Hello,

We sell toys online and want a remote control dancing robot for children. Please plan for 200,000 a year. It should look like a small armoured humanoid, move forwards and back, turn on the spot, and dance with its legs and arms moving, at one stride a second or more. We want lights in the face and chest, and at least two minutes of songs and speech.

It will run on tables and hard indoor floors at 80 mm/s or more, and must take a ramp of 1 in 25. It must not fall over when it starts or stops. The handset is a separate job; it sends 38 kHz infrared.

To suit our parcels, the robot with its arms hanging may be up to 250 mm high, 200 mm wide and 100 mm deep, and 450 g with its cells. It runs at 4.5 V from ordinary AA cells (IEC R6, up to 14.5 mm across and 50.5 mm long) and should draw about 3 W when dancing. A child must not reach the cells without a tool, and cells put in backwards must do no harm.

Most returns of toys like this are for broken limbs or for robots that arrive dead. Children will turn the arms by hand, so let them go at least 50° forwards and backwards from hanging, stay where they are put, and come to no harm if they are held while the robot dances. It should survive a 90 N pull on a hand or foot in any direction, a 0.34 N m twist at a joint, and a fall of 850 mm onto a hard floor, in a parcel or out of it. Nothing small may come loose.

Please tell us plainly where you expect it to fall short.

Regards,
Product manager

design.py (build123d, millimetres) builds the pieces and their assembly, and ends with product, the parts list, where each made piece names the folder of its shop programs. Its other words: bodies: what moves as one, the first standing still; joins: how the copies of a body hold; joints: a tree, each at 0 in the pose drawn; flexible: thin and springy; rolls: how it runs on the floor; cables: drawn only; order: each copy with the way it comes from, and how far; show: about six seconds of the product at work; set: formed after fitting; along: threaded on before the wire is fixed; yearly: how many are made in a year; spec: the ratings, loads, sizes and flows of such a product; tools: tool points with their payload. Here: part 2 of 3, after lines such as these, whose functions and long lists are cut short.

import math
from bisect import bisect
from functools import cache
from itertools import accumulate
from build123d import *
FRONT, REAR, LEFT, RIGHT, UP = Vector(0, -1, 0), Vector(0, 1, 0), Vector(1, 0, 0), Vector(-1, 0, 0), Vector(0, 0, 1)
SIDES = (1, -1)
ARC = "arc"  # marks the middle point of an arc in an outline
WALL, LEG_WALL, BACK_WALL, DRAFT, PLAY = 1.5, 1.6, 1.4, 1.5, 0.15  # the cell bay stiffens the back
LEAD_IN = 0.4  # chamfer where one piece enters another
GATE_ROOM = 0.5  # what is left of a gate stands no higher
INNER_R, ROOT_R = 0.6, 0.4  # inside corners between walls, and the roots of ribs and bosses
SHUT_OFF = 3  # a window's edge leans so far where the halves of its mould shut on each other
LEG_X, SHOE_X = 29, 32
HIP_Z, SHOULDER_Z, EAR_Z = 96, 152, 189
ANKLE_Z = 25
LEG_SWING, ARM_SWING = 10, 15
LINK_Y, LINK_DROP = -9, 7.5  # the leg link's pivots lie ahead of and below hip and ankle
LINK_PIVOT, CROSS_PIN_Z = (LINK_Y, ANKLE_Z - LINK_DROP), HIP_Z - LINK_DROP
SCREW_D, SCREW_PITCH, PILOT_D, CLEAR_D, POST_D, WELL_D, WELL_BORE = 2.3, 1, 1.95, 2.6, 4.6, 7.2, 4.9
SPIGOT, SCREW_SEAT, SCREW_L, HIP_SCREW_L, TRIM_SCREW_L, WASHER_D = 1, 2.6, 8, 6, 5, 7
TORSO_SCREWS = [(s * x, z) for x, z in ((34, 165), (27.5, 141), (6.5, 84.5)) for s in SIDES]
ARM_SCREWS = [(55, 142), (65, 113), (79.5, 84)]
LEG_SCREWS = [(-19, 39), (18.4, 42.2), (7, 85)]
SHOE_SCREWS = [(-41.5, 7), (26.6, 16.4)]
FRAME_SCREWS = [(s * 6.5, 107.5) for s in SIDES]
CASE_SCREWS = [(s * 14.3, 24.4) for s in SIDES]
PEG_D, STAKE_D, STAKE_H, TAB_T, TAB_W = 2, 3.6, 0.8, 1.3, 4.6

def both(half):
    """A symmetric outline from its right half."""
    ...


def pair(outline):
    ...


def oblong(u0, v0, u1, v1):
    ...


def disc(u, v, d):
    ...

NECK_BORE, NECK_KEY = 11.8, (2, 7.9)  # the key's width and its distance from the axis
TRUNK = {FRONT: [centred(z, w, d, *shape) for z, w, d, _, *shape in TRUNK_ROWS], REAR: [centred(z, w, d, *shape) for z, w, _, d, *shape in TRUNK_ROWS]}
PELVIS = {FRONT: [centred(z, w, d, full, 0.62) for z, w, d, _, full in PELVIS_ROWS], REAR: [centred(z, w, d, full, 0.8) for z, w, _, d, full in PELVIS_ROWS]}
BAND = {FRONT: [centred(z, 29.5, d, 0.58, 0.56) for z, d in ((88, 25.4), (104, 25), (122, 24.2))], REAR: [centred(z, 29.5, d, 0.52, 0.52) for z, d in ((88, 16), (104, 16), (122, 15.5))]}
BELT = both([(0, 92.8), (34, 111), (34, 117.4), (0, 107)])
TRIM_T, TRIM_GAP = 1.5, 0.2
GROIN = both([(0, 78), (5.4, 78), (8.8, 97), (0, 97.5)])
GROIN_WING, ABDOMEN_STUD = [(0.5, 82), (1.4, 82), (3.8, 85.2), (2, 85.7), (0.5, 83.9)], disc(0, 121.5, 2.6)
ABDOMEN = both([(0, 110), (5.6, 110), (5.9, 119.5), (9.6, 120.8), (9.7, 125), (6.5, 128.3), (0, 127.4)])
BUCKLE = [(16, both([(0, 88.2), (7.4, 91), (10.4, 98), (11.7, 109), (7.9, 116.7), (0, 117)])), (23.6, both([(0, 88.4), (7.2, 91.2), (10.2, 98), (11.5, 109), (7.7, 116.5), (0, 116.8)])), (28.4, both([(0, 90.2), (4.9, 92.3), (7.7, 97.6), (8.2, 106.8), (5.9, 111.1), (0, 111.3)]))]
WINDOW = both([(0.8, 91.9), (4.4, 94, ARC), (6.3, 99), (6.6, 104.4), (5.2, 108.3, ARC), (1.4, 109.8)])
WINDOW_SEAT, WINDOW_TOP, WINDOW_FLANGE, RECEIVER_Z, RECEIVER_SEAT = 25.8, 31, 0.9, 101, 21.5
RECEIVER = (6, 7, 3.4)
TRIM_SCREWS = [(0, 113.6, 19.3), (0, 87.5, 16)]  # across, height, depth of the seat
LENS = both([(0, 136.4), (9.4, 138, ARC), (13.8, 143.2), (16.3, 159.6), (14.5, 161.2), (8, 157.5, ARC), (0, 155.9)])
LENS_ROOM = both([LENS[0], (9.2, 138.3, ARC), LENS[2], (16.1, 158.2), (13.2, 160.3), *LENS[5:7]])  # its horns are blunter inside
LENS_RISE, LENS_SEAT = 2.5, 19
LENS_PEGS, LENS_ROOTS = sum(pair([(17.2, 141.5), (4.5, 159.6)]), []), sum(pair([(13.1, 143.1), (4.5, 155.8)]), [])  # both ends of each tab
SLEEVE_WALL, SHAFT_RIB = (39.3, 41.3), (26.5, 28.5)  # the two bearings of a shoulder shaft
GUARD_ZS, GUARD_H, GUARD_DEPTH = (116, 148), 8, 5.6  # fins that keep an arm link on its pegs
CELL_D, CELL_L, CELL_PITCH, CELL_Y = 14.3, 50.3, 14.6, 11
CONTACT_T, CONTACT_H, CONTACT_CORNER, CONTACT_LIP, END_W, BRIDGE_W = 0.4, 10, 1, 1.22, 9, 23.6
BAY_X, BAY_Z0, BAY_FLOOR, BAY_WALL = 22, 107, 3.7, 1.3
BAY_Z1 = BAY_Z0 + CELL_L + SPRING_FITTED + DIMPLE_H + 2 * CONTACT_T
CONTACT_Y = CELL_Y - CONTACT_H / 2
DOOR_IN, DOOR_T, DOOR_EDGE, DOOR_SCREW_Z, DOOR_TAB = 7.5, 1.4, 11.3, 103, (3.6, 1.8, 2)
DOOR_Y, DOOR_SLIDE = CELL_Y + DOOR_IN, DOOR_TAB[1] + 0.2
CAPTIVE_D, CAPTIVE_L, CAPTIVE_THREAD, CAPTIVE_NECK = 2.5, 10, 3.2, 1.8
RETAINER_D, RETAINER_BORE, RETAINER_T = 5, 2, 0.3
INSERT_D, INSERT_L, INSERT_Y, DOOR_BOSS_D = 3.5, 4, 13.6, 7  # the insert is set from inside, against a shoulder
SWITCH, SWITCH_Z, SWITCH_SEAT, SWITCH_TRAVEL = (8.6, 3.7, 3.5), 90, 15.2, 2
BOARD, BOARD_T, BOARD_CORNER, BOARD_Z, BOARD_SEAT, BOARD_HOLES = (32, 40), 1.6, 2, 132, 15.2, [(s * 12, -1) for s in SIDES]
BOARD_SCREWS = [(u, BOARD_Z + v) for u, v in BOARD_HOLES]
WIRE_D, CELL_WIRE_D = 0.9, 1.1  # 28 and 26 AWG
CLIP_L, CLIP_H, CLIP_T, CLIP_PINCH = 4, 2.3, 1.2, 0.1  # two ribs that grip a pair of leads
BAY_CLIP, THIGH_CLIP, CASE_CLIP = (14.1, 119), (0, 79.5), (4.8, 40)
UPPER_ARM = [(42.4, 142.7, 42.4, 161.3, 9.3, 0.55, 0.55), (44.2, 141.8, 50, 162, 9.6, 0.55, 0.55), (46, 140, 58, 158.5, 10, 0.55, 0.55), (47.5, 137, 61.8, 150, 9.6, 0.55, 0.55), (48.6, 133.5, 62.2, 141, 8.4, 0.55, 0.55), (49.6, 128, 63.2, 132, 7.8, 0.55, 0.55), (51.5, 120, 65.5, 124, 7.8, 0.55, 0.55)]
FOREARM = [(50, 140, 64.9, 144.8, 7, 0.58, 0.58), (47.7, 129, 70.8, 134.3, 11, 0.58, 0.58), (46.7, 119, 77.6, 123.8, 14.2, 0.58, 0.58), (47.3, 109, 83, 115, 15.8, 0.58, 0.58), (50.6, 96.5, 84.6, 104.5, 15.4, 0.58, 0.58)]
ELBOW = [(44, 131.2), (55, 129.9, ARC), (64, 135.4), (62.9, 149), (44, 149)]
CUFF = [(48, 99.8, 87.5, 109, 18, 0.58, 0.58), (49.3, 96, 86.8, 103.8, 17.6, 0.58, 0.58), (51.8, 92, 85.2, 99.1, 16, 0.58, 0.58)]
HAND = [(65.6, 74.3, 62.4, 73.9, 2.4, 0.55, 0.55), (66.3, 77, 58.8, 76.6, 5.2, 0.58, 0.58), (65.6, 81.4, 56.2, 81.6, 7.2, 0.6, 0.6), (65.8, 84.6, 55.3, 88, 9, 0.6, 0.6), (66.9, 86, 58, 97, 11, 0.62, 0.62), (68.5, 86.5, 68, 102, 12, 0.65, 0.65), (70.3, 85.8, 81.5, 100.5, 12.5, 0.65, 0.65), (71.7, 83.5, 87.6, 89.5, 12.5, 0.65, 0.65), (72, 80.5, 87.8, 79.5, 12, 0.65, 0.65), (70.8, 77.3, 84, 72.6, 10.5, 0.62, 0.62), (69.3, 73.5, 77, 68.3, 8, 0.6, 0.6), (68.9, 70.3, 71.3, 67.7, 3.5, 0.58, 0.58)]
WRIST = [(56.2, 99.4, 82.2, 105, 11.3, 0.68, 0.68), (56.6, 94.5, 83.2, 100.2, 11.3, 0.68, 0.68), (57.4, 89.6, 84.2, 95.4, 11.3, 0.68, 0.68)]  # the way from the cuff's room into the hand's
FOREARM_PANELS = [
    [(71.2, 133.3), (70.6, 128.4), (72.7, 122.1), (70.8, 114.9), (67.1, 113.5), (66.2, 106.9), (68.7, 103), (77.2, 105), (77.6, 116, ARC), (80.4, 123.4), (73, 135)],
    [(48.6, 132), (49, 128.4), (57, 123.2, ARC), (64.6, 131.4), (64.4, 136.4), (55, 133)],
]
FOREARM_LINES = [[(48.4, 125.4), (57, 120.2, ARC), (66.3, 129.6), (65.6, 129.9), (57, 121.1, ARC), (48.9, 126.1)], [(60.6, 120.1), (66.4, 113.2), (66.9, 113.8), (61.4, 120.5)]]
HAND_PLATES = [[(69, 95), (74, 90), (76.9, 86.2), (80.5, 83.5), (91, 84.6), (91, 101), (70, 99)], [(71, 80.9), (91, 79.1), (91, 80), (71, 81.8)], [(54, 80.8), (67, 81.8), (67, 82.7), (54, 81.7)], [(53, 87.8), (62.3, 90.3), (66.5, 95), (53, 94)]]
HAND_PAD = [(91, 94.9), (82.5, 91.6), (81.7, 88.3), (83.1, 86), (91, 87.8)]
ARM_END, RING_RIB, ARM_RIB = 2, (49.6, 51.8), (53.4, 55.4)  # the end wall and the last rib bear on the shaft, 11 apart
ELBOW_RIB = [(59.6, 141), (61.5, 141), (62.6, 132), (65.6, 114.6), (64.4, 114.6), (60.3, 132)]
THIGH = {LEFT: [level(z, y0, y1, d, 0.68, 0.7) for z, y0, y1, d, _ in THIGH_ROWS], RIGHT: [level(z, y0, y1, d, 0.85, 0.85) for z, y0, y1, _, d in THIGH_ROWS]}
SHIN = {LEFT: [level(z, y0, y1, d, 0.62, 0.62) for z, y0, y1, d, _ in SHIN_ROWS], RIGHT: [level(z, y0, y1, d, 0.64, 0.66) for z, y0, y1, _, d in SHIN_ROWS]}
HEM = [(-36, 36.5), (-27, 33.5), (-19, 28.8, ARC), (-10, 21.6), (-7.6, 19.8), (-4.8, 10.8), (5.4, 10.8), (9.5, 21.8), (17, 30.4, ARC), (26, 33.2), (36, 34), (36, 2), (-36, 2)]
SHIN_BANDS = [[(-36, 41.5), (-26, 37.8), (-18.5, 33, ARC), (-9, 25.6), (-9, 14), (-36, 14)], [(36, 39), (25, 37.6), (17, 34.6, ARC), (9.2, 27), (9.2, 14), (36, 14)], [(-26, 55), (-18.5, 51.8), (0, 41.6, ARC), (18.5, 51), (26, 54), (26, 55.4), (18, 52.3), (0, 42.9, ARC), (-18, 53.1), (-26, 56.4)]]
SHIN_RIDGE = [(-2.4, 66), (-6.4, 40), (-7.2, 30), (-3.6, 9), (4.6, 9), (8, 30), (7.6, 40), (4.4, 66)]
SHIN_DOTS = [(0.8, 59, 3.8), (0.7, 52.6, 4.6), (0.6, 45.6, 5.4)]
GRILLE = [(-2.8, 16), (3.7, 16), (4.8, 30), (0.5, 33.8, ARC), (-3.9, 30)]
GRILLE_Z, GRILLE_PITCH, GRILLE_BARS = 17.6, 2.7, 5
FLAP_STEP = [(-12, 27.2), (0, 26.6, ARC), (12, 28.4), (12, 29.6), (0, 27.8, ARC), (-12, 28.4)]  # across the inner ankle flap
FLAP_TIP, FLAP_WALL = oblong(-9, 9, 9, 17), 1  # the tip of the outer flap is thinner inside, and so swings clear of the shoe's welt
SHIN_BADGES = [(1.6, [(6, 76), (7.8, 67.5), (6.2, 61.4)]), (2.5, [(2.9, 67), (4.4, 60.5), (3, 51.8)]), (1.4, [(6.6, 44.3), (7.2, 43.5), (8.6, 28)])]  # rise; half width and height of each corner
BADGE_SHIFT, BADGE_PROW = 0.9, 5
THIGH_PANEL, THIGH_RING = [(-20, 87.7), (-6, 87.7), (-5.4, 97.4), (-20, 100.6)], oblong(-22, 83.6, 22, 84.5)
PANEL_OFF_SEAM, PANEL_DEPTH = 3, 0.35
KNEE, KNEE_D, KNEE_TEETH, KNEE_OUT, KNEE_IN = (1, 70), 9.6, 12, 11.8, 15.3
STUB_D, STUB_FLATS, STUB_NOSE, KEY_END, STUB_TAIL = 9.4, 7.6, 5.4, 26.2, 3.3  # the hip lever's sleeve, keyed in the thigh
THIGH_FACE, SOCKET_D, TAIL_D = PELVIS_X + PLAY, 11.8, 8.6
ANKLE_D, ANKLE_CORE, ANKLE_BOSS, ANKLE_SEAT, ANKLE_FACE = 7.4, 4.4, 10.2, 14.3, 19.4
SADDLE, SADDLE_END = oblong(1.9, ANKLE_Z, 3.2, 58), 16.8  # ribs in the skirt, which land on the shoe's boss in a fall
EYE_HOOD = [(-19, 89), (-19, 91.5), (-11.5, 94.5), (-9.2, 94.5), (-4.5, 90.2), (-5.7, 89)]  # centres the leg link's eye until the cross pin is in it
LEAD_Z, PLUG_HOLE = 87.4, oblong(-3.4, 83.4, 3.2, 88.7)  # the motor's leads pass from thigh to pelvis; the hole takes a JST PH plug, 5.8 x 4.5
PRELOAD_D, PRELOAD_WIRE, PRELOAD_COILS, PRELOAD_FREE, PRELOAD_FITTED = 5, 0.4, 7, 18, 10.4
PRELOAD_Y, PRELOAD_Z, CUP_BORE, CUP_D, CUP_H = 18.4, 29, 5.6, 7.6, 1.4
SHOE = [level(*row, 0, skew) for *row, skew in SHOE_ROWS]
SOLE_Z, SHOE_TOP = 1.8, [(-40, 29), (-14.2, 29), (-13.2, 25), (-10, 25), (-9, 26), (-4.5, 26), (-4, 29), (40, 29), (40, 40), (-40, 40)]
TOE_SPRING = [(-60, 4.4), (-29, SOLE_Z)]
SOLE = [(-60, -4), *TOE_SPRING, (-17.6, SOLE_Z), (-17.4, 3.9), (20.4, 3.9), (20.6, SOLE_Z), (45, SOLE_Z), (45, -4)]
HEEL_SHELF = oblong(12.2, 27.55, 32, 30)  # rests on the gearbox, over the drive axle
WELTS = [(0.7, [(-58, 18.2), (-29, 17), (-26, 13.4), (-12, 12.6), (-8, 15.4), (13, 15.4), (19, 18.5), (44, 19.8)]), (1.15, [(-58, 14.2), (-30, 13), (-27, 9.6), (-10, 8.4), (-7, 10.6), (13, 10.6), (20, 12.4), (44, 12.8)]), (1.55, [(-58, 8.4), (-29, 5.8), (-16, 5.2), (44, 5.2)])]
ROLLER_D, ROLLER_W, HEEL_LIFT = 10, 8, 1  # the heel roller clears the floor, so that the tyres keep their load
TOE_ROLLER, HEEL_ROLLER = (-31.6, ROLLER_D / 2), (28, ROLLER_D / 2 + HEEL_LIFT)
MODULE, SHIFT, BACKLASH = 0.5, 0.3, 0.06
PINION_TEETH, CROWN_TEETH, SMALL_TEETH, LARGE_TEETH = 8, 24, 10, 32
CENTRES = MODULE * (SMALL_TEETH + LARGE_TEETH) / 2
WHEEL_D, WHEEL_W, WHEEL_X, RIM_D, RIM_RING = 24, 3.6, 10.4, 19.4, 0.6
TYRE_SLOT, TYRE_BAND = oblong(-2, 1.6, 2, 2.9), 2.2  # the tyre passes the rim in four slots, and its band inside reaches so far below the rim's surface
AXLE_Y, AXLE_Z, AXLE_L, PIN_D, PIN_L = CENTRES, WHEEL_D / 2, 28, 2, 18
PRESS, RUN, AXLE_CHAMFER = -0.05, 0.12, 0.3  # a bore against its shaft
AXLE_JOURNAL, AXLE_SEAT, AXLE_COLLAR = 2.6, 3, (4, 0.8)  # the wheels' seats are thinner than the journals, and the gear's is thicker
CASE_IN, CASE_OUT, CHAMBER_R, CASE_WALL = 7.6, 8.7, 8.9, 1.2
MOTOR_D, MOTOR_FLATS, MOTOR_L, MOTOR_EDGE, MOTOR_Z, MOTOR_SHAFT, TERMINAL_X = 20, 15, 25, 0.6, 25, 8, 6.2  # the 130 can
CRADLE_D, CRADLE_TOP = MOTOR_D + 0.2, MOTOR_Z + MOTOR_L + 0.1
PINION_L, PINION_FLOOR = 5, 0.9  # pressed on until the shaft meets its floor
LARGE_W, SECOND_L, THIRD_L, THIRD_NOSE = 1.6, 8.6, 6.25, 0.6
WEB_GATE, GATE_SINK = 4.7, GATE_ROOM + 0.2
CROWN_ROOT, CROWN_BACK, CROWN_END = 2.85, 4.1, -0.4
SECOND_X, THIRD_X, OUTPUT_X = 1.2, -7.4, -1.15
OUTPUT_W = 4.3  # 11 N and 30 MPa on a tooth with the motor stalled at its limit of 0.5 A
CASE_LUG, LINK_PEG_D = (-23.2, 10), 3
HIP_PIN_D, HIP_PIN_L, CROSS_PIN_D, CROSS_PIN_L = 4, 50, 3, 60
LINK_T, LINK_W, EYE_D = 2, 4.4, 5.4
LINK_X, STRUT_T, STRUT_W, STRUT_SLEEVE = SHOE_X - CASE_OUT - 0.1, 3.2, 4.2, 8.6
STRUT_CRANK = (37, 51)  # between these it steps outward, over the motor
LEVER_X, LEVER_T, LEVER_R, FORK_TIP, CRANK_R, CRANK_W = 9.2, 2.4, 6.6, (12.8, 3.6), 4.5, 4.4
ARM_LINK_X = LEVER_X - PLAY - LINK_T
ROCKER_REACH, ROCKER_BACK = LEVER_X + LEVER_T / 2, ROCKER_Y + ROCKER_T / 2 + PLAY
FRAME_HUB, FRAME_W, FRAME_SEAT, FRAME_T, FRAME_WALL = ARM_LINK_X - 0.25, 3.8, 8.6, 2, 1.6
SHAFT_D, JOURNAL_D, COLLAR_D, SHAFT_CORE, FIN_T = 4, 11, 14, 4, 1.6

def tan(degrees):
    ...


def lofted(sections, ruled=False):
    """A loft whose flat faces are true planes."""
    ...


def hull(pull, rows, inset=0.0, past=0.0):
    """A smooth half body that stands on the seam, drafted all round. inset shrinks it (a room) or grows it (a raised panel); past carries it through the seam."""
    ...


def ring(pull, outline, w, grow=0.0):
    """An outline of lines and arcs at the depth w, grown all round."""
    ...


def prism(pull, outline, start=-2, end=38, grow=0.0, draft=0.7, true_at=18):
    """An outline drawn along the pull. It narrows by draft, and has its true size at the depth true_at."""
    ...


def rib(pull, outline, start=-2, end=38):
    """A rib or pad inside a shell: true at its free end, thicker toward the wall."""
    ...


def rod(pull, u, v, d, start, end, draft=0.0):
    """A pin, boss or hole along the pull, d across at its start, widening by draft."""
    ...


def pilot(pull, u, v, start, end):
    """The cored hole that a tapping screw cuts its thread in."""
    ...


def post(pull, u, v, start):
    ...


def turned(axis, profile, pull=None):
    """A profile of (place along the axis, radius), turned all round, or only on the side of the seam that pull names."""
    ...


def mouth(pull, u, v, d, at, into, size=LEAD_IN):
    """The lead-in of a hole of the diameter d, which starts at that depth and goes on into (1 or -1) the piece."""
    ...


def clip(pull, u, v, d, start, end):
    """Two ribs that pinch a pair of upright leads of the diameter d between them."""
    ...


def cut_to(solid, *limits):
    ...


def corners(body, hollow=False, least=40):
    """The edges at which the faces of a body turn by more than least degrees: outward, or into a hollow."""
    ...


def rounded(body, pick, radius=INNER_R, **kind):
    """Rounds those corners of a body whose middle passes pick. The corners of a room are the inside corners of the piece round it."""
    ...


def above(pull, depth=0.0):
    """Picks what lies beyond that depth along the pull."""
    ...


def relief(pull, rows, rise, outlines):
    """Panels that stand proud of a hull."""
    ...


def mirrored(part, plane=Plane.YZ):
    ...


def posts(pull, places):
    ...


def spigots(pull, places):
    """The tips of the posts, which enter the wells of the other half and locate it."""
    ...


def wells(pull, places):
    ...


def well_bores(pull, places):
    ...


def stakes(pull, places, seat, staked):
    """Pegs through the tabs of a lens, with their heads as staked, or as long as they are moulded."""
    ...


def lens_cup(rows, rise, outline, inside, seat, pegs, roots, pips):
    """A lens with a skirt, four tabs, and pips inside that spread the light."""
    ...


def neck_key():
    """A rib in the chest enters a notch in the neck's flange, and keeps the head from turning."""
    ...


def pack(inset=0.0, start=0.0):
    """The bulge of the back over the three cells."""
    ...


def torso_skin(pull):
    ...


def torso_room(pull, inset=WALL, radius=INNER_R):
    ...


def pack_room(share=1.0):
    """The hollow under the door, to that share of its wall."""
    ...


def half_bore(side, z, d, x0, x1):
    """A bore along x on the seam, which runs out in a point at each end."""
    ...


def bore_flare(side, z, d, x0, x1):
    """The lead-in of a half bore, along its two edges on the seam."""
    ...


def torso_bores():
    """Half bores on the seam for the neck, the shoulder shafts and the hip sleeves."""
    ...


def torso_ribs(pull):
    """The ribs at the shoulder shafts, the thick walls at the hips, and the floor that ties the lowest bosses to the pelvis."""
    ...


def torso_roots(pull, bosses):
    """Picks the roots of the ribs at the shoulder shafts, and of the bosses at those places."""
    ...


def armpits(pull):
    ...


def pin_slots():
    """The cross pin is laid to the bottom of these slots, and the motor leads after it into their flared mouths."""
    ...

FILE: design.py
def make_torso_front(staked=True):
    w, h, t = RECEIVER
    with BuildPart() as room:
        add(torso_room(FRONT))
        add(posts(FRONT, TORSO_SCREWS) + torso_ribs(FRONT), mode=Mode.SUBTRACT)
        add([post(FRONT, u, v, BOARD_SEAT) for u, v in BOARD_SCREWS], mode=Mode.SUBTRACT)
        add([post(FRONT, u, v, FRAME_SEAT) for u, v in FRAME_SCREWS], mode=Mode.SUBTRACT)
        add(rib(FRONT, neck_key(), NECK_KEY[1]), mode=Mode.SUBTRACT)
        add([rod(FRONT, u, v, STAKE_D, LENS_SEAT + TAB_T, 36, 0.6) for u, v in LENS_PEGS], mode=Mode.SUBTRACT)
        add([rod(FRONT, u, v, WELL_D, seat, 36, 0.6) for u, v, seat in TRIM_SCREWS], mode=Mode.SUBTRACT)
        add(rib(FRONT, oblong(-w / 2 - 1.3, RECEIVER_Z - h / 2 - 1.3, w / 2 + 1.3, RECEIVER_Z + h / 2 + 1.3), RECEIVER_SEAT - 2.5), mode=Mode.SUBTRACT)
    with BuildPart() as torso:
        add(torso_skin(FRONT))
        add(rounded(room.part, torso_roots(FRONT, [*TORSO_SCREWS[:2], *BOARD_SCREWS, *LENS_PEGS, *TRIM_SCREWS]), ROOT_R), mode=Mode.SUBTRACT)
        add([*armpits(FRONT), *torso_bores(), *pin_slots(), prism(FRONT, LENS, 10)], mode=Mode.SUBTRACT)
        add([rod(FRONT, u, v, POST_D + 0.1, seat - 1, 30, 0.6) for u, v, seat in TRIM_SCREWS], mode=Mode.SUBTRACT)
        add([prism(FRONT, oblong(-w / 2, RECEIVER_Z - h / 2, w / 2, RECEIVER_Z + h / 2), 15, RECEIVER_SEAT, grow=0.08, true_at=RECEIVER_SEAT), rod(FRONT, 0, RECEIVER_Z, 5, 20, 30)], mode=Mode.SUBTRACT)
        add(spigots(FRONT, TORSO_SCREWS) + stakes(FRONT, LENS_PEGS, LENS_SEAT, staked))
    return torso.part


def contact_places():
    """Middle, width and tail of the bridge and the end contact at the bay's top; those at its bottom lie the other way round."""
    return [(-CELL_PITCH / 2, BRIDGE_W, 0), (CELL_PITCH, END_W, CELL_PITCH)]


def bay_pocket():
    """The room for the cells, with a slot at each end for each contact, and two ridges between the cells."""
    lip, inner = 1, CONTACT_T + CONTACT_LIP
    with BuildPart() as pocket:
        add(prism(REAR, oblong(-BAY_X, BAY_Z0 + inner, BAY_X, BAY_Z1 - inner), BAY_FLOOR, 26, draft=-0.5, true_at=BAY_FLOOR))
        add([prism(REAR, o, 2, BAY_FLOOR + 2.6, draft=3, true_at=BAY_FLOOR) for o in pair(oblong(CELL_PITCH / 2 - 0.8, BAY_Z0 + 9, CELL_PITCH / 2 + 0.8, BAY_Z1 - 9))], mode=Mode.SUBTRACT)
        fillet([edge for edge in corners(pocket.part) if (edge @ 0.5).Y < 20], INNER_R)
        add(prism(REAR, oblong(-BAY_X - 0.4, BAY_Z0 + inner, BAY_X + 0.4, BAY_Z1 - inner), DOOR_EDGE, 26, draft=-0.5, true_at=BAY_FLOOR))
        add(prism(REAR, oblong(-BAY_X - 0.2, BAY_Z0 - 0.15, BAY_X + 0.2, BAY_Z1 + 0.15), CONTACT_Y + CONTACT_H - 0.5, 27, draft=-0.5, true_at=15))
        for s, z in ((1, BAY_Z1), (-1, BAY_Z0)):
            for x, w, tail in contact_places():
                add(prism(REAR, oblong(s * x - w / 2 - 0.08, z, s * x + w / 2 + 0.08, z - s * (CONTACT_T + 0.11)), CONTACT_Y, 20, draft=-0.6, true_at=CONTACT_Y))
                add(prism(REAR, oblong(s * x - w / 2 + lip, z - s * 0.2, s * x + w / 2 - lip, z - s * 3), CONTACT_Y, 20, draft=-0.6, true_at=CONTACT_Y))
                add(prism(REAR, oblong(s * tail - 2, z + s * 0.05, s * tail + 2, z - s * (inner + 0.5)), 1, CONTACT_Y + 1, draft=-0.6, true_at=1))
    return pocket.part


def door_recess():
    half = CELL_PITCH + DOOR_IN + DOOR_T + PLAY
    with BuildPart() as recess:
        add(prism(REAR, oblong(-half, 94, half, BAY_Z1 + 0.2), DOOR_EDGE, 27, draft=-0.5, true_at=DOOR_EDGE))
        add(pack(DOOR_T), mode=Mode.SUBTRACT)
    return recess.part


def door_tabs(z0, z1, grow=0.0):
    """Outlines of the door's two tabs, which lie between the cells."""
    half = DOOR_TAB[0] / 2 + grow
    return pair(oblong(CELL_PITCH / 2 - half, BAY_Z1 + z0, CELL_PITCH / 2 + half, BAY_Z1 + z1 + grow))


def tab_slots():
    """The catches for the door's tabs. Each leans as far as it is open to the bay: one down to the lips, and the one behind the bridge contact to the foot of its slot."""
    slots, top = [], DOOR_Y + 0.05
    for outline, foot in zip(door_tabs(0.1, DOOR_TAB[1] + 0.2, 0.2), (CONTACT_Y + CONTACT_H - 0.8, CONTACT_Y - 0.3)):
        (x0, x1), (z0, z1) = (sorted(span) for span in zip(outline[0], outline[2]))
        lean = (top - foot) * tan(SHUT_OFF)
        steps = [(1, lean + (foot - 1) * tan(0.55)), (foot, lean), (top, 0)]
        slots.append(lofted([ring(REAR, oblong(x0 - g, z0 - g, x1 + g, z1 + (top - w) * tan(0.55)), w) for w, g in steps], ruled=True))
    return slots


def bay_block(wall):
    return prism(REAR, oblong(-BAY_X, BAY_Z0, BAY_X, BAY_Z1), BAY_FLOOR - wall, 30, grow=wall, draft=-0.5, true_at=BAY_FLOOR)


def door_slot(d, start, end, draft):
    """A round about the door screw, drawn out by the way that the door slides."""
    r, top, low = d / 2, DOOR_SCREW_Z, DOOR_SCREW_Z - DOOR_SLIDE
    return prism(REAR, [(r, top), (0, top + r, ARC), (-r, top), (-r, low), (0, low - r, ARC), (r, low)], start, end, draft=draft, true_at=start)


def link_guards():
    """Fins on the bay's floor, whose sloping noses push each arm link home on its pegs."""
    x = ARM_LINK_X - PLAY
    plan = [(x - 1.4, -GUARD_DEPTH), (x - 0.6, -GUARD_DEPTH), (x - 0.08, 1.4 - GUARD_DEPTH), (x, BAY_FLOOR - 1), (x - 1.5, BAY_FLOOR - 1)]
    return [prism(UP, o, z - 1, z + GUARD_H + 1, draft=0) & rib(REAR, oblong(-LEVER_X, z, LEVER_X, z + GUARD_H), -GUARD_DEPTH - 1) for o in pair(plan) for z in GUARD_ZS]


def back_root(p):
    """Picks the roots in the back: of the upper ribs and wells, of the lowest wells, of the bay's sides, and of the switch's frame."""
    x, (well_x, well_z) = abs(p.X), TORSO_SCREWS[4]
    low_well = p.Y > 1 and p.Z < well_z and abs(x - well_x - WELL_D / 2) < 0.3
    bay_side = p.Z > SHOULDER_Z and math.dist((x, p.Y), (BAY_X + BAY_WALL, DOOR_EDGE - BAY_WALL)) < 0.2
    frame = p.Y > SWITCH_SEAT - 1 and ((x < SWITCH[0] and SWITCH_Z < p.Z < HIP_Z) or (x < 1 and well_z < p.Z < SWITCH_Z))
    return torso_roots(REAR, TORSO_SCREWS[:2])(p) or low_well or bay_side or frame


def make_torso_rear():
    w, h, t = SWITCH
    floor = BAY_FLOOR - BAY_WALL
    door_boss = [rod(REAR, 0, DOOR_SCREW_Z, DOOR_BOSS_D, INSERT_Y - INSERT_L, 30, 0.6), door_slot(DOOR_BOSS_D, INSERT_Y - 1.2, 30, -0.7)]
    with BuildPart() as ends:  # the hollows above and below the bay
        add(pack_room())
        add([bay_block(BAY_WALL), *door_boss], mode=Mode.SUBTRACT)
    with BuildPart() as room:
        add(torso_room(REAR, BACK_WALL))
        add(rounded(ends.part, above(REAR, CELL_Y + 1), ROOT_R))
        add([bay_block(BAY_WALL), *wells(REAR, TORSO_SCREWS), *torso_ribs(REAR)], mode=Mode.SUBTRACT)
        add([rib(REAR, o, DOOR_EDGE - BAY_WALL) for o in pair(oblong(BAY_X, 100, SHAFT_RIB[0] + 0.5, BAY_Z1 + BAY_WALL - 0.1))], mode=Mode.SUBTRACT)
        add([rib(REAR, oblong(x - math.copysign(6.5, x), z - 2.6, x - math.copysign(2.5, x), z + 2.6), BAY_FLOOR - 1) for x, z in TORSO_SCREWS[2:4]], mode=Mode.SUBTRACT)
        add(door_boss, mode=Mode.SUBTRACT)
        add(rib(REAR, oblong(-0.7, SWITCH_Z + h / 2 + 0.6, 0.7, DOOR_SCREW_Z - 4), ROCKER_BACK + PLAY), mode=Mode.SUBTRACT)  # keeps the rocker on its peg
        add(rib(REAR, oblong(-w / 2 - 1.5, SWITCH_Z - h / 2 - 1.2, w / 2 + 1.5, SWITCH_Z + h / 2 + 1.2), SWITCH_SEAT - 2.4), mode=Mode.SUBTRACT)
    with BuildPart() as torso:
        add(torso_skin(REAR))
        add(rounded(room.part, back_root, ROOT_R), mode=Mode.SUBTRACT)
        add([*armpits(REAR), *torso_bores(), *well_bores(REAR, TORSO_SCREWS)], mode=Mode.SUBTRACT)
        add(bay_pocket(), mode=Mode.SUBTRACT)
        add([door_recess(), *tab_slots()], mode=Mode.SUBTRACT)
        add(link_guards())
        fillet([edge for edge in corners(torso.part, hollow=True) if abs((edge @ 0.5).Y - floor) < 0.01 and abs((edge @ 0.5).X) < LEVER_X], ROOT_R)
        add([o for s, d in zip(SIDES, (WIRE_D, CELL_WIRE_D)) for o in clip(REAR, s * BAY_CLIP[0], BAY_CLIP[1], d, floor - CLIP_H, floor + 0.5)])
        add([door_slot(CAPTIVE_D + 0.3, INSERT_Y, 25, -0.6), door_slot(RETAINER_D + 0.3, DOOR_Y - RETAINER_T - 0.1, 25, -0.6)], mode=Mode.SUBTRACT)
        add([rod(REAR, 0, DOOR_SCREW_Z, INSERT_D, 8, INSERT_Y), mouth(REAR, 0, DOOR_SCREW_Z, INSERT_D, INSERT_Y - INSERT_L, 1)], mode=Mode.SUBTRACT)
        add([prism(REAR, oblong(-w / 2, SWITCH_Z - h / 2, w / 2, SWITCH_Z + h / 2), 11, SWITCH_SEAT, grow=0.08, true_at=SWITCH_SEAT), prism(REAR, oblong(-2.2, SWITCH_Z - 1.1, 2.2, SWITCH_Z + 1.1), 14, 25, draft=0)], mode=Mode.SUBTRACT)
    return torso.part


def make_battery_door():
    half = CELL_PITCH + DOOR_IN + DOOR_T + 1
    with BuildPart() as door:
        add(pack())
        add(pack(DOOR_T, -1), mode=Mode.SUBTRACT)
        add(prism(REAR, both([(0, 97.2), (4, 97.2), (9, 99.4), (half, 107.6), (half, BAY_Z1), (0, BAY_Z1)]), DOOR_EDGE, 25, draft=0), mode=Mode.INTERSECT)
        add([prism(REAR, o, DOOR_Y - DOOR_TAB[2], DOOR_Y + 0.5, draft=0) for o in door_tabs(-2.5, -0.3)])
        add([prism(REAR, o, DOOR_Y - DOOR_TAB[2], DOOR_Y - 0.08, draft=0) for o in door_tabs(-1, DOOR_TAB[1])])
        with Locations(Plane.ZX.offset(DOOR_Y + DOOR_T)):
            with Locations((BAY_Z1 - 12, 0)), GridLocations(3, 0, 4, 1):
                Box(1.2, 16, 1)  # thumb ribs
        add(rod(REAR, 0, DOOR_SCREW_Z, CAPTIVE_D + 0.2, 10, 25), mode=Mode.SUBTRACT)
    return door.part


def make_chest_lens():
    pips = [(s * x, z) for s in SIDES for x, z in ((1.7, 140), (5, 140.8), (1.7, 143.4), (5, 144), (8.4, 143), (1.7, 146.6), (5, 147.2), (8.4, 146.4), (11.6, 147), (1.7, 149.8), (5, 150.4), (8.4, 149.8), (11.8, 150.4), (1.7, 153), (5, 153.5), (8.4, 153.4), (12.2, 154.4))]
    return lens_cup(TRUNK[FRONT], LENS_RISE, LENS, LENS_ROOM, LENS_SEAT, LENS_PEGS, LENS_ROOTS, pips)


def belly(rise):
    """What the trim lies on, grown by rise."""
    return [cut_to(hull(FRONT, BAND[FRONT], -rise), prism(FRONT, BELT, grow=rise)), hull(FRONT, PELVIS[FRONT], -rise), hull(FRONT, TRUNK[FRONT], -rise)]


def make_belt_trim():
    with BuildPart() as trim:
        add(cut_to(hull(FRONT, BAND[FRONT], -TRIM_T), prism(FRONT, BELT, grow=-0.1)))
        add(cut_to(hull(FRONT, PELVIS[FRONT], -TRIM_T), prism(FRONT, GROIN)))
        add(cut_to(hull(FRONT, TRUNK[FRONT], -TRIM_T), prism(FRONT, ABDOMEN, 10)))
        add([relief(FRONT, PELVIS[FRONT], TRIM_T + 0.35, pair(GROIN_WING)), relief(FRONT, TRUNK[FRONT], TRIM_T + 0.4, [ABDOMEN_STUD])])
        add(lofted([ring(FRONT, outline, w) for w, outline in BUCKLE], ruled=True))
        for body in belly(TRIM_GAP):
            add(body, mode=Mode.SUBTRACT)
        add([prism(FRONT, WINDOW, 14, WINDOW_SEAT + 1.15, grow=1.1, true_at=WINDOW_SEAT), prism(FRONT, WINDOW, 20, true_at=27)], mode=Mode.SUBTRACT)
        for (u, v, seat), rows in zip(TRIM_SCREWS, (TRUNK, PELVIS)):
            add(rod(FRONT, u, v, POST_D - 0.2, seat + 0.05, 30, 0.6) & hull(FRONT, rows[FRONT], -TRIM_T / 2))
            add(pilot(FRONT, u, v, seat - 0.5, seat + TRIM_SCREW_L + 0.3), mode=Mode.SUBTRACT)
    return trim.part


def window_dome(inset, start):
    half, low, high = max(p[0] for p in WINDOW), min(p[1] for p in WINDOW), max(p[1] for p in WINDOW)
    shrunk = lambda by: [(u * (1 - by / half), v + by * (low + high - 2 * v) / (high - low), *mark) for u, v, *mark in WINDOW]
    steps = [(WINDOW_TOP - 2.3 - inset / 3, PLAY + 0.03), (WINDOW_TOP - 1.1 - inset / 1.5, 0.8), (WINDOW_TOP - 0.35 - inset / 1.1, 2.1 - inset / 3), (WINDOW_TOP - inset, 4 - inset / 2)]
    rings = [ring(FRONT, shrunk(by + inset), w) for w, by in ((start, PLAY - 0.03), *steps)]
    return lofted(rings[:2], ruled=True) + lofted(rings[1:])


def make_buckle_window():
    top = max(p[1] for p in WINDOW)
    with BuildPart() as window:
        add(prism(FRONT, WINDOW, WINDOW_SEAT, WINDOW_SEAT + 1.1, grow=WINDOW_FLANGE, true_at=WINDOW_SEAT))
        add(prism(FRONT, oblong(-10, top + WINDOW_FLANGE - GATE_ROOM, 10, top + 5), draft=-1, true_at=WINDOW_SEAT), mode=Mode.SUBTRACT)  # a flat for the gate
        add(window_dome(0, WINDOW_SEAT))
        add(window_dome(1.2, WINDOW_SEAT - 1), mode=Mode.SUBTRACT)
    return window.part

# ---- Arms


@cache
def arm_skin():
    """The front of the left arm."""
    with BuildPart() as skin:
        add(hull(FRONT, FOREARM))
        add(relief(FRONT, FOREARM, 0.8, FOREARM_PANELS))
        add(relief(FRONT, FOREARM, 0.3, FOREARM_LINES))
        add(prism(FRONT, ELBOW, draft=-1, true_at=8), mode=Mode.SUBTRACT)
        add(hull(FRONT, UPPER_ARM))
        add(hull(FRONT, CUFF))
        add(hull(FRONT, HAND))
        add(relief(FRONT, HAND, 0.4, HAND_PLATES))
        add(relief(FRONT, HAND, 1, [HAND_PAD]))
    return skin.part


@cache
def arm_room(inset=WALL):
    with BuildPart() as room:
        add(hull(FRONT, FOREARM, inset, past=1))
        add(prism(FRONT, ELBOW, grow=inset, draft=-1, true_at=8), mode=Mode.SUBTRACT)
        add(hull(FRONT, UPPER_ARM, inset, past=1))
        add(rounded(hull(FRONT, CUFF, inset, past=1), above(FRONT)))
        add(hull(FRONT, WRIST, inset, past=1))
        add(rounded(hull(FRONT, HAND[1:-1], inset, past=1), above(FRONT)) if inset > 1 else hull(FRONT, HAND, inset, past=1))
    return room.part


def arm_bore():
    return [bore(1, SHOULDER_Z, JOURNAL_D + 0.2, UPPER_ARM[0][0], ARM_RIB[1]) for bore in (half_bore, bore_flare)]


def arm_ribs(pull):
    """The end wall and a rib that bear on the shaft, the rib that squeezes the friction ring, and a rib across the elbow."""
    end, ring_foot = UPPER_ARM[0][0], 9 if pull is REAR else 7.1  # the ring's rib runs into the screw's well, and keeps clear of its post
    return [*(rib(pull, oblong(x0, SHOULDER_Z - below, x1, SHOULDER_Z + 12)) for x0, x1, below in ((end, end + ARM_END - 0.05, 12), (*RING_RIB, ring_foot), (*ARM_RIB, 8.5))), rib(pull, ELBOW_RIB)]


@cache
def make_left_arm_front():
    with BuildPart() as room:
        add(arm_room())
        add([*posts(FRONT, ARM_SCREWS), *arm_ribs(FRONT)], mode=Mode.SUBTRACT)
    with BuildPart() as arm:
        add(arm_skin())
        add(rounded(room.part, above(FRONT), ROOT_R), mode=Mode.SUBTRACT)
        add(arm_bore(), mode=Mode.SUBTRACT)
        add(spigots(FRONT, ARM_SCREWS))
    return arm.part


@cache
def make_left_arm_rear():
    with BuildPart() as room:
        add(mirrored(arm_room(), Plane.XZ))
        add([*wells(REAR, ARM_SCREWS), *arm_ribs(REAR)], mode=Mode.SUBTRACT)
    with BuildPart() as arm:
        add(mirrored(arm_skin(), Plane.XZ))
        add(rounded(room.part, above(REAR), ROOT_R), mode=Mode.SUBTRACT)
        add([*arm_bore(), *well_bores(REAR, ARM_SCREWS)], mode=Mode.SUBTRACT)
    return arm.part


def make_right_arm_front():
    return mirrored(make_left_arm_front())


def make_right_arm_rear():
    return mirrored(make_left_arm_rear())


# ---- Legs and shoes


def badge(pull, rise, corners):
    """Half of a plate on the shin's front, which rises to a ridge on the seam."""
    corners = [(pull.X * w - BADGE_SHIFT, z) for w, z in corners]
    outline = [(0, corners[0][1] + 0.03 * abs(corners[0][0])), *corners, (0, corners[-1][1] - 0.03 * abs(corners[-1][0]))]
    return cut_to(hull(pull, SHIN[pull], -rise - 0.7, past=BADGE_PROW), prism(FRONT, outline, 5, draft=0))


def knee_boss(pull, height):
    y, z = KNEE
    teeth = [(y + r * math.cos(a := math.tau * (k + part) / KNEE_TEETH), z + r * math.sin(a)) for k in range(KNEE_TEETH) for part, r in ((0, 4.4), (0.5, 4.4), (0.6, 3.6), (0.9, 3.6))]
    with BuildPart() as boss:
        add(rod(pull, y, z, KNEE_D, height - 0.6, 5, 5))
        add(prism(pull, teeth, height - 1, height, draft=0))
        add(rod(pull, y, z, 3, height - 0.4, height + 1), mode=Mode.SUBTRACT)
    return boss.part


def leg_skin(pull):
    with BuildPart() as skin:
        add(hull(pull, SHIN[pull]))
        add(relief(pull, SHIN[pull], 0.6, SHIN_BANDS))
        for rise, corners in SHIN_BADGES:
            add(badge(pull, rise, corners))
        if pull is LEFT:
            bars = [oblong(-4.3, z := GRILLE_Z + k * GRILLE_PITCH, 5.3, z + 1.3) for k in range(GRILLE_BARS)]
            add(relief(LEFT, SHIN[LEFT], 1.4, [SHIN_RIDGE]) - prism(LEFT, GRILLE, draft=-0.6))
            add(relief(LEFT, SHIN[LEFT], 1, bars))
            add(relief(LEFT, SHIN[LEFT], 1.9, [disc(*dot) for dot in SHIN_DOTS]))
        else:
            add(relief(RIGHT, SHIN[RIGHT], 0.4, [FLAP_STEP]))
        add(hull(pull, THIGH[pull]))
        if pull is LEFT:
            add(relief(LEFT, THIGH[LEFT], 0.35, [THIGH_RING]))
            add(prism(LEFT, THIGH_PANEL, PANEL_OFF_SEAM, draft=-0.6) - hull(LEFT, THIGH[LEFT], PANEL_DEPTH), mode=Mode.SUBTRACT)
        else:
            add(relief(RIGHT, THIGH[RIGHT], 0.35, [oblong(-22, 83.6, -10, 84.5), oblong(8, 83.6, 22, 84.5)]))
        add(knee_boss(pull, KNEE_OUT if pull is LEFT else KNEE_IN))
    return skin.part


def leg_room(pull, inset=LEG_WALL):
    with BuildPart() as room:
        add(hull(pull, SHIN[pull], inset, past=1))
        add(hull(pull, THIGH[pull], inset, past=1))
    return room.part


def ankle_peg(pull):
    """A hollow peg that runs in the shoe's boss, with a collar and two saddle ribs."""
    centre = pull.X * (SHOE_X - LEG_X)
    tip, collar, r = centre + ANKLE_SEAT + 0.1, centre + ANKLE_FACE + PLAY, ANKLE_D / 2
    with BuildPart() as ankle:
        add([rib(pull, o, centre + SADDLE_END) for o in pair(SADDLE)])
        add(rod(pull, 0, ANKLE_Z, ANKLE_BOSS + 0.5, collar, 0, 0.55), mode=Mode.SUBTRACT)
        add(turned(Axis((0, 0, ANKLE_Z), pull), [(tip, r - LEAD_IN), (tip + LEAD_IN, r), (collar - 0.2, r + 0.05), (collar, r + 0.25), (collar, r + 1.1), (36, r + 1.25)]))
        add(rod(pull, 0, ANKLE_Z, ANKLE_CORE, tip - 1, 30, -0.55), mode=Mode.SUBTRACT)
    return ankle.part


def pin_path(degrees, out=0.0, on=0.0):
    """Where the cross pin lies in a thigh that has swung so far: moved out from the hip, and on along its arc."""
    pin = complex(LINK_Y, -LINK_DROP)
    p = (pin + pin / abs(pin) * complex(out, on)) * complex(math.cos(math.radians(degrees)), math.sin(math.radians(degrees)))
    return p.real, HIP_Z + p.imag


def eye_way():
    """The room in which the leg link's eye swings."""
    r, a = EYE_D / 2 + 0.3, LEG_SWING
    return [pin_path(-a, r), (*pin_path(0, r), ARC), pin_path(a, r), (*pin_path(a, 0, r), ARC), pin_path(a, -r), (*pin_path(0, -r), ARC), pin_path(-a, -r), (*pin_path(-a, 0, -r), ARC)]


def spring_pocket():
    """The upper seat of the ankle spring, open to the seam."""
    x, y, r, top = SHOE_X - LEG_X, PRELOAD_Y, CUP_BORE / 2, PRELOAD_Z + PRELOAD_FITTED
    with BuildPart() as seat:
        add(rib(LEFT, oblong(y - r - 1.1, top - CUP_H, y + 8, top + 1.2)))
        add(prism(UP, [(-3, y - r - 0.1), (x, y - r), (x + r, y, ARC), (x, y + r), (-3, y + r + 0.1)], top - 3, top + 1, draft=0) & prism(LEFT, oblong(y - 5, top - 5, y + 5, top), -4, draft=1, true_at=x), mode=Mode.SUBTRACT)
    return seat.part


@cache
def make_left_leg_outer():
    with BuildPart() as room:
        add([leg_room(LEFT), cut_to(hull(LEFT, SHIN[LEFT], FLAP_WALL, past=1), prism(LEFT, FLAP_TIP, true_at=24))])
        add([*posts(LEFT, LEG_SCREWS), ankle_peg(LEFT), spring_pocket()], mode=Mode.SUBTRACT)
        add(rod(LEFT, 0, HIP_Z, TAIL_D + 2.6, 1, 20, 1) - rod(LEFT, 0, HIP_Z, TAIL_D + 0.2, 0.5, 21, -0.8), mode=Mode.SUBTRACT)  # takes the tail of the hip socket
        add(rib(LEFT, EYE_HOOD) - prism(LEFT, eye_way(), -3, 20, true_at=3), mode=Mode.SUBTRACT)
    with BuildPart() as leg:
        add(leg_skin(LEFT))
        add(room.part, mode=Mode.SUBTRACT)
        add(prism(LEFT, HEM, draft=-0.6), mode=Mode.SUBTRACT)
        add(spigots(LEFT, LEG_SCREWS))
    return leg.part


def stub_key(z=0.0):
    """The section of a hip sleeve where two upright flats key it to the thigh."""
    r, half = STUB_D / 2, STUB_FLATS / 2
    h = math.sqrt(r * r - half * half)
    return [(half, z - h), (half, z + h), (0, z + r, ARC), (-half, z + h), (-half, z - h), (0, z - r, ARC)]


def stop_slot():
    """The cross pin swings in this slot of the thigh, and its ends are the hip's stops."""
    r, a = CROSS_PIN_D / 2 + 0.03, LEG_SWING
    wide = r + 0.2
    return [pin_path(-a, wide, -r), (*pin_path(0, wide), ARC), pin_path(a, wide, r), pin_path(a, -wide, r), (*pin_path(0, -wide), ARC), pin_path(-a, -wide, -r)]


@cache
def make_left_leg_inner():
    face, floor = LEG_X - THIGH_FACE, LEG_X - KEY_END
    with BuildPart() as room:
        add(leg_room(RIGHT))
        add([*wells(RIGHT, LEG_SCREWS), ankle_peg(RIGHT), *clip(RIGHT, *THIGH_CLIP, WIRE_D, 6.3, 12)], mode=Mode.SUBTRACT)
        add(rod(RIGHT, 0, HIP_Z, SOCKET_D - 0.2, floor - 1.6, face, 0.55), mode=Mode.SUBTRACT)  # the socket for the hip sleeve
    with BuildPart() as leg:
        add(leg_skin(RIGHT))
        add([rod(RIGHT, 0, HIP_Z, SOCKET_D, face, floor, 0.55), prism(RIGHT, stop_slot(), 7, face, grow=1.1, true_at=face)])
        add(room.part, mode=Mode.SUBTRACT)
        add(turned(Axis((0, 0, HIP_Z), LEFT), [(1 - floor, TAIL_D / 2 + 0.08), (STUB_TAIL - LEAD_IN, TAIL_D / 2), (STUB_TAIL, TAIL_D / 2 - LEAD_IN)]))  # enters the outer half
        add([prism(RIGHT, HEM, draft=-0.6), *well_bores(RIGHT, LEG_SCREWS)], mode=Mode.SUBTRACT)
        add([prism(RIGHT, stop_slot(), 5, 14, draft=0), prism(RIGHT, PLUG_HOLE, 7, 14, draft=-3, true_at=9)], mode=Mode.SUBTRACT)
        add([prism(RIGHT, stub_key(HIP_Z), floor, 14, grow=0.02, draft=-0.7, true_at=face), rod(RIGHT, 0, HIP_Z, STUB_NOSE + 0.2, floor + 1, -STUB_TAIL - 1, -0.55)], mode=Mode.SUBTRACT)
    return leg.part


def make_right_leg_outer():
    return mirrored(make_left_leg_outer())


def make_right_leg_inner():
    return mirrored(make_left_leg_inner())


@cache
def shoe_skin():
    """The outer half of the left shoe."""
    with BuildPart() as skin:
        add(hull(LEFT, SHOE))
        for rise, line in WELTS:
            add(relief(LEFT, SHOE, rise, [[*line, (line[-1][0], 0.8 + rise / 4), (line[0][0], 0.8 + rise / 4)]]))
    return skin.part


def shoe_room(inset=WALL, draft=0.6):
    floor = [(y, z + inset) for y, z in (*TOE_SPRING, (45, SOLE_Z))]
    return cut_to(hull(LEFT, SHOE, inset, past=1), prism(LEFT, [*floor, (45, 40), (-60, 40)], draft=draft, true_at=9))


def roller_slots():
    r = ROLLER_D / 2 + 0.6
    return [prism(LEFT, oblong(y - r, 0.5, y + r, z + r), -1, ROLLER_W / 2 + 0.25, draft=3, true_at=ROLLER_W / 2) for y, z in (TOE_ROLLER, HEEL_ROLLER)]


@cache
def shoe_half(screwed):
    """The half with the posts, or the one with the screw recesses."""
    (toe_y, toe_z), (heel_y, heel_z) = SHOE_SCREWS
    webs = [rib(LEFT, oblong(toe_y - 1.7, SOLE_Z, toe_y + 1.7, toe_z - 1.35)), rib(LEFT, oblong(heel_y + 1.35, heel_z - 0.6, 40, heel_z + 0.6))]
    boss, cup = rod(LEFT, 0, ANKLE_Z, ANKLE_BOSS, ANKLE_FACE, ANKLE_SEAT, 0.55), Axis((0, PRELOAD_Y, PRELOAD_Z), UP)
    with BuildPart() as room:
        add(shoe_room())
        add(wells(LEFT, SHOE_SCREWS) if screwed else posts(LEFT, SHOE_SCREWS) + webs, mode=Mode.SUBTRACT)
        add([rib(LEFT, HEEL_SHELF), boss], mode=Mode.SUBTRACT)
        add(rod(LEFT, *LINK_PIVOT, LINK_PEG_D + 2.6, CASE_OUT + LINK_T + 0.3, 30, 0.6) - rod(LEFT, *LINK_PIVOT, LINK_PEG_D + 0.12, 9, 30, -0.55), mode=Mode.SUBTRACT)
        add([rod(LEFT, *CASE_LUG, 4.2, CASE_OUT + 0.05, 30, 0.6), rod(LEFT, *CASE_LUG, LINK_PEG_D, CASE_OUT - 3.5, CASE_OUT + 1, 0.55)], mode=Mode.SUBTRACT)
        add([rib(LEFT, [(y - 2.3, 2), (y + 2.3, 2), (y + 2.3, z), (y, z + 2.3, ARC), (y - 2.3, z)], ROLLER_W / 2) for y, z in (TOE_ROLLER, HEEL_ROLLER)], mode=Mode.SUBTRACT)
    with BuildPart() as shoe:
        add([shoe_skin(), boss])
        add(room.part, mode=Mode.SUBTRACT)
        add([prism(LEFT, SOLE, draft=-0.6, true_at=0), prism(LEFT, SHOE_TOP, draft=-0.6) - boss], mode=Mode.SUBTRACT)
        add(turned(cup, [(-1.2, CUP_D / 2), (CUP_H, CUP_D / 2)], LEFT))
        add([*roller_slots(), *(rod(LEFT, y, z, PIN_D + 0.02, PIN_L / 2 + 0.2, 0, 0.55) for y, z in (TOE_ROLLER, HEEL_ROLLER))], mode=Mode.SUBTRACT)
        add([rod(LEFT, 0, ANKLE_Z, ANKLE_D + 0.2, ANKLE_SEAT - 0.5, 30, 0.55), mouth(LEFT, 0, ANKLE_Z, ANKLE_D + 0.3, ANKLE_FACE, -1, 0.3), turned(cup, [(0, CUP_BORE / 2), (3, CUP_BORE / 2)])], mode=Mode.SUBTRACT)
        if screwed:
            add(well_bores(LEFT, SHOE_SCREWS), mode=Mode.SUBTRACT)
        else:
            add(spigots(LEFT, SHOE_SCREWS))
    return shoe.part


def make_left_shoe_outer():
    return shoe_half(screwed=False)


def make_left_shoe_inner():
    return mirrored(shoe_half(screwed=True))


def make_right_shoe_outer():
    return mirrored(shoe_half(screwed=False))


def make_right_shoe_inner():
    return shoe_half(screwed=True)


# ---- Foot drives


def spur(teeth, shift, phase=0.0):
    """Involute teeth with round roots; with phase 0 one of them points along +Y."""
    pitch = MODULE * teeth / 2
    base, root, tip = pitch * math.cos(math.radians(20)), pitch + MODULE * (shift - 1), pitch + MODULE * (shift + 1)
    floor = root - MODULE * (0.5 if teeth == LARGE_TEETH else 0.25)
    involute = lambda r: (t := math.sqrt(max((r / base) ** 2 - 1, 0))) - math.atan(t)
    half = lambda r: (MODULE * (math.pi / 2 + 2 * shift * tan(20)) - BACKLASH) / (2 * pitch) + involute(pitch) - involute(r)
    at = lambda r, a: (-r * math.sin(a), r * math.cos(a))
    radii, edges = (root, (root + tip) / 2, tip), []
    for k in range(teeth):
        a = math.tau * (k + phase) / teeth
        up, down = [at(r, a - half(r)) for r in radii], [at(r, a + half(r)) for r in radii[::-1]]
        edges += [Edge.make_three_point_arc(*up), Edge.make_line(up[-1], down[0]), Edge.make_three_point_arc(*down), Edge.make_three_point_arc(down[-1], at(floor, a + math.pi / teeth), at(root, a + math.tau / teeth - half(root)))]
    return Face(Wire(edges))


def make_pinion():
    """Its closed end stops on the motor's shaft, and takes the gate."""
    with BuildPart() as pinion:
        extrude(spur(PINION_TEETH, SHIFT), PINION_L)
        add([rod(UP, 0, 0, PIN_D + PRESS, PINION_FLOOR, PINION_L), mouth(UP, 0, 0, PIN_D + PRESS, PINION_L, -1, AXLE_CHAMFER)], mode=Mode.SUBTRACT)
    return pinion.part


def make_crown_gear():
    web, tip, inner, outer = CROWN_BACK - CROWN_ROOT, CROWN_BACK - 1.7, 5.7, 6.9
    tooth = lofted([Wire.make_polygon([(r, -root / 2, web - 0.1), (r, root / 2, web - 0.1), (r, land / 2, tip), (r, -land / 2, tip)]) for r, root, land in ((inner, 0.85, 0.4), (outer, 1.6, 0.26))], ruled=True)
    with BuildPart() as gear:
        Cylinder(outer + 0.15, web, align=(Align.CENTER, Align.CENTER, Align.MIN))
        with PolarLocations(0, CROWN_TEETH, start_angle=180 / CROWN_TEETH):
            add(tooth)
        extrude(spur(SMALL_TEETH, SHIFT), CROWN_BACK - CROWN_END)
        Hole((PIN_D + RUN) / 2)
    return gear.part


def compound_gear(length, nose=0.0):
    """Its gate is sunk, since its web runs close along the crown gear or the lid."""
    with BuildPart() as gear:
        extrude(spur(LARGE_TEETH, -SHIFT, 0.5), LARGE_W)
        extrude(spur(SMALL_TEETH, SHIFT), length)
        if nose:
            add(rod(UP, 0, 0, 3.7, length, length + nose))
        Hole((PIN_D + RUN) / 2)
        add(rod(UP, WEB_GATE, 0, 2.6, GATE_SINK, -1, 15), mode=Mode.SUBTRACT)
    return gear.part


def make_compound_gear():
    return compound_gear(SECOND_L)


def make_third_gear():
    """Its plain nose keeps its teeth clear of the gear before it."""
    return compound_gear(THIRD_L, THIRD_NOSE)


def make_output_gear():
    with BuildPart() as gear:
        extrude(spur(LARGE_TEETH, -SHIFT, 0.5), OUTPUT_W)
        add(rod(UP, 0, 0, 11.6, LARGE_W, OUTPUT_W + 1, 2), mode=Mode.SUBTRACT)
        Cone(2.9, 2.75, OUTPUT_W, align=(Align.CENTER, Align.CENTER, Align.MIN))
        Hole((AXLE_SEAT + PRESS) / 2)
        add(mouth(UP, 0, 0, AXLE_SEAT + PRESS, 0, 1, AXLE_CHAMFER), mode=Mode.SUBTRACT)
    return gear.part


def chamber(pull, wall, start, depth):
    r = CHAMBER_R + wall
    return prism(pull, [(-CENTRES, AXLE_Z - r), (CENTRES, AXLE_Z - r), (CENTRES + r, AXLE_Z, ARC), (CENTRES, AXLE_Z + r), (-CENTRES, AXLE_Z + r), (-CENTRES - r, AXLE_Z, ARC)], start, depth, draft=1, true_at=depth)


def tower(pull, wall, start, depth, z0=AXLE_Z + 6, z1=CRADLE_TOP):
    """The cradle round the motor's can."""
    return cut_to(rod(UP, 0, 0, CRADLE_D + 2 * wall, z0 - 1, z1 + 3), prism(pull, oblong(-15, z0, 15, z1 + wall), start, depth, draft=0.6, true_at=depth))


def case_half(pull, bosses=()):
    """What both halves of a gearbox share: gear chamber, motor cradle, pin seats and mounting pegs."""
    with BuildPart() as room:
        add([chamber(pull, 0, -1, CASE_IN), tower(pull, 0, -1, CASE_IN, z1=MOTOR_Z - 1.6), tower(pull, 0, -1, CASE_IN, z0=MOTOR_Z)])
        add([rod(pull, y, AXLE_Z, d, w, CASE_OUT, 0.6) for y, d, w in bosses], mode=Mode.SUBTRACT)
    with BuildPart() as case:
        add([chamber(pull, CASE_WALL, 0, CASE_OUT), tower(pull, CASE_WALL, 0, CASE_OUT)])
        fillet([edge for edge in corners(case.part, least=30) if (edge @ 0.5).dot(pull) > 1], INNER_R + CASE_OUT - CASE_IN)
        add([rod(pull, y, AXLE_Z, d + 1, -0.5, 1) for y, d, w in bosses if w < 0])  # the axle's boss passes the seam
        add([rod(pull, y, AXLE_Z, 4.6, CASE_IN, WHEEL_X - 0.25) for y in (-CENTRES, 0, AXLE_Y)])
        add(clip(pull, *CASE_CLIP, WIRE_D, CASE_OUT - 0.5, CASE_OUT + CLIP_H))
        add([rod(pull, *CASE_LUG, 5.6, CASE_OUT, 0, 0.6), prism(pull, oblong(CASE_LUG[0], CASE_LUG[1] - 0.8, -CENTRES - CHAMBER_R, CASE_LUG[1] + 1.4), 0, CASE_OUT - 1, true_at=4)])
        add(rod(pull, *LINK_PIVOT, LINK_PEG_D + 0.05, CASE_IN + 0.3, CASE_OUT + 5.3, -0.55))
        height = SCREW_SEAT if pull is RIGHT else 6.5
        add([prism(pull, [(y, z - 2.9), (y + math.copysign(2.9, y), z, ARC), (y, z + 2.9), (y * 0.6, z + 2.9), (y * 0.6, z - 2.9)], 0, height, true_at=height) for y, z in CASE_SCREWS])
        add(rounded(room.part, above(pull, 1), least=30), mode=Mode.SUBTRACT)
        add([rod(UP, 0, 0, 6.1, MOTOR_Z - 2, MOTOR_Z + 1), prism(pull, oblong(-5.3, CRADLE_TOP - 0.5, 5.3, CRADLE_TOP + 3), -1, 12, true_at=CASE_IN)], mode=Mode.SUBTRACT)
        add([rod(pull, y, AXLE_Z, PIN_D + 0.02, PIN_L / 2 + 0.15, -1, 0.55) for y in (-CENTRES, 0)], mode=Mode.SUBTRACT)
        add([rod(pull, AXLE_Y, AXLE_Z, AXLE_JOURNAL + RUN, WHEEL_X, -2, 0.55), rod(pull, *CASE_LUG, LINK_PEG_D + 0.25, -1, 12, -0.55)], mode=Mode.SUBTRACT)
    return case.part


def make_gearbox_case():
    with BuildPart() as case:
        add(case_half(LEFT, [(-CENTRES, PIN_D + 2.2, SECOND_X + PLAY), (0, PIN_D + 2.2, CROWN_BACK + PLAY), (AXLE_Y, AXLE_JOURNAL + 2.2, OUTPUT_X + AXLE_COLLAR[1] + PLAY)]))
        add([rod(LEFT, y, z, POST_D - 0.8, -SPIGOT, 0.5) for y, z in CASE_SCREWS])
        add([pilot(LEFT, y, z, -1.5, 9) for y, z in CASE_SCREWS], mode=Mode.SUBTRACT)
    return case.part


def make_gearbox_lid():
    with BuildPart() as lid:
        add(case_half(RIGHT))
        add([rod(RIGHT, y, z, d, -1, depth) for y, z in CASE_SCREWS for d, depth in ((POST_D - 0.7, SPIGOT), (CLEAR_D, 4))], mode=Mode.SUBTRACT)
    return lid.part


def axle_profile():
    """Along the axle, radius: each wheel stops on the end of a journal, and the output gear on the collar."""
    end, c, (collar, thick) = AXLE_L / 2, AXLE_CHAMFER, AXLE_COLLAR
    steps = [(c - end, -WHEEL_X, PIN_D), (-WHEEL_X, PLAY - CASE_IN, AXLE_JOURNAL), (PLAY - CASE_IN, OUTPUT_X, AXLE_SEAT), (OUTPUT_X, OUTPUT_X + thick, collar), (OUTPUT_X + thick, WHEEL_X, AXLE_JOURNAL), (WHEEL_X, end - c, PIN_D)]
    return [(-end, PIN_D / 2 - c), *((at, d / 2) for *span, d in steps for at in span), (end, PIN_D / 2 - c)]


def make_drive_axle():
    with BuildPart() as axle:  # knurled under the output gear and both wheels; drawn plain
        add(turned(Axis.Z, axle_profile()))
    return axle.part


def rim_ring(r):
    """The ring round the rim that keeps the tyre from walking off."""
    return [(r + rise, WHEEL_W / 2 + z) for rise, z in ((0, -0.6), (RIM_RING, -0.35), (RIM_RING, 0.35), (0, 0.6))]


def make_wheel():
    rim, bore = RIM_D / 2, (PIN_D + PRESS) / 2
    with BuildPart() as wheel:
        with BuildSketch(Plane.XZ):
            Polygon((bore + 0.1, 0), (rim - 0.04, 0), *rim_ring(rim), (rim - 0.04, WHEEL_W - 0.4), (rim - 0.3, WHEEL_W), (rim - 1.2, WHEEL_W), (rim - 1.3, 1.3), (2.5, 1.3), (2.4, WHEEL_W), (bore, WHEEL_W), (bore, 0.3), align=None)
        revolve(axis=Axis.Z)
        add([prism(pull, TYRE_SLOT, 7.5, 11, draft=-1, true_at=9) for pull in (FRONT, REAR, LEFT, RIGHT)], mode=Mode.SUBTRACT)
    return wheel.part


def make_tyre():
    inner, r = RIM_D / 2 - TYRE_BAND, WHEEL_D / 2
    with BuildPart() as tyre:  # moulded onto the wheel, and so shaped by it
        with BuildSketch(Plane.XZ):
            Polygon((inner, 0), (r, 0), (r, WHEEL_W), (inner + 0.1, WHEEL_W), align=None)
            fillet(vertices().group_by(Axis.X)[-1].sort_by(Axis.Y)[-1], 0.7)
        revolve(axis=Axis.Z)
        add(make_wheel(), mode=Mode.SUBTRACT)
    return tyre.part


def make_roller():
    r, w, bore = ROLLER_D / 2, ROLLER_W / 2, (PIN_D + RUN) / 2
    with BuildPart() as roller:
        with BuildSketch(Plane.XZ):
            Polygon((bore, 0), (r, 0), (r - 0.06, w - 0.8), (r - 0.3, w - 0.4), (r - 1.2, w - 0.4), (r - 1.3, 0.7), (2.3, 0.7), (2.2, w), (bore, w), align=None)
            mirror(about=Plane.XZ)
        revolve(axis=Axis.Z)
    return roller.part


# ---- Linkage


def make_leg_link():
    """A strut: its eyes are further apart than its pins by their play, since the ankle spring keeps it pressed."""
    length, t, (low, high) = HIP_Z - ANKLE_Z + PLAY, STRUT_T, STRUT_CRANK
    with BuildPart() as bar:
        with BuildSketch():
            Rectangle(STRUT_W, length, align=(Align.CENTER, Align.MIN))
            with Locations((0, 0), (0, length)):
                Circle(EYE_D / 2)
            fillet([v for v in vertices() if 0.5 < v.Y < length - 0.5], 3)
        extrude(amount=t + 0.1, both=True, taper=0.6)
        with BuildSketch(Plane.YZ):
            Polygon((-4, 0), (-4, -LINK_T), (3.2, -LINK_T), (6, -t), (low, -t), (high, 0), (length + 4, 0), (length + 4, t), (high - 2, t), (low - 2, 0), align=None)
        extrude(amount=EYE_D, both=True, mode=Mode.INTERSECT)
        add(rod(UP, 0, length, EYE_D - 0.2, STRUT_SLEEVE, 1, 0.55))
        add([rod(UP, 0, y, d + PLAY, -t, STRUT_SLEEVE + 1) for y, d in ((0, LINK_PEG_D), (length, CROSS_PIN_D))], mode=Mode.SUBTRACT)
        add([mouth(UP, 0, 0, LINK_PEG_D + PLAY, 0, -1, 0.3), mouth(UP, 0, length, CROSS_PIN_D + PLAY, 0, 1, 0.6)], mode=Mode.SUBTRACT)
    return bar.part
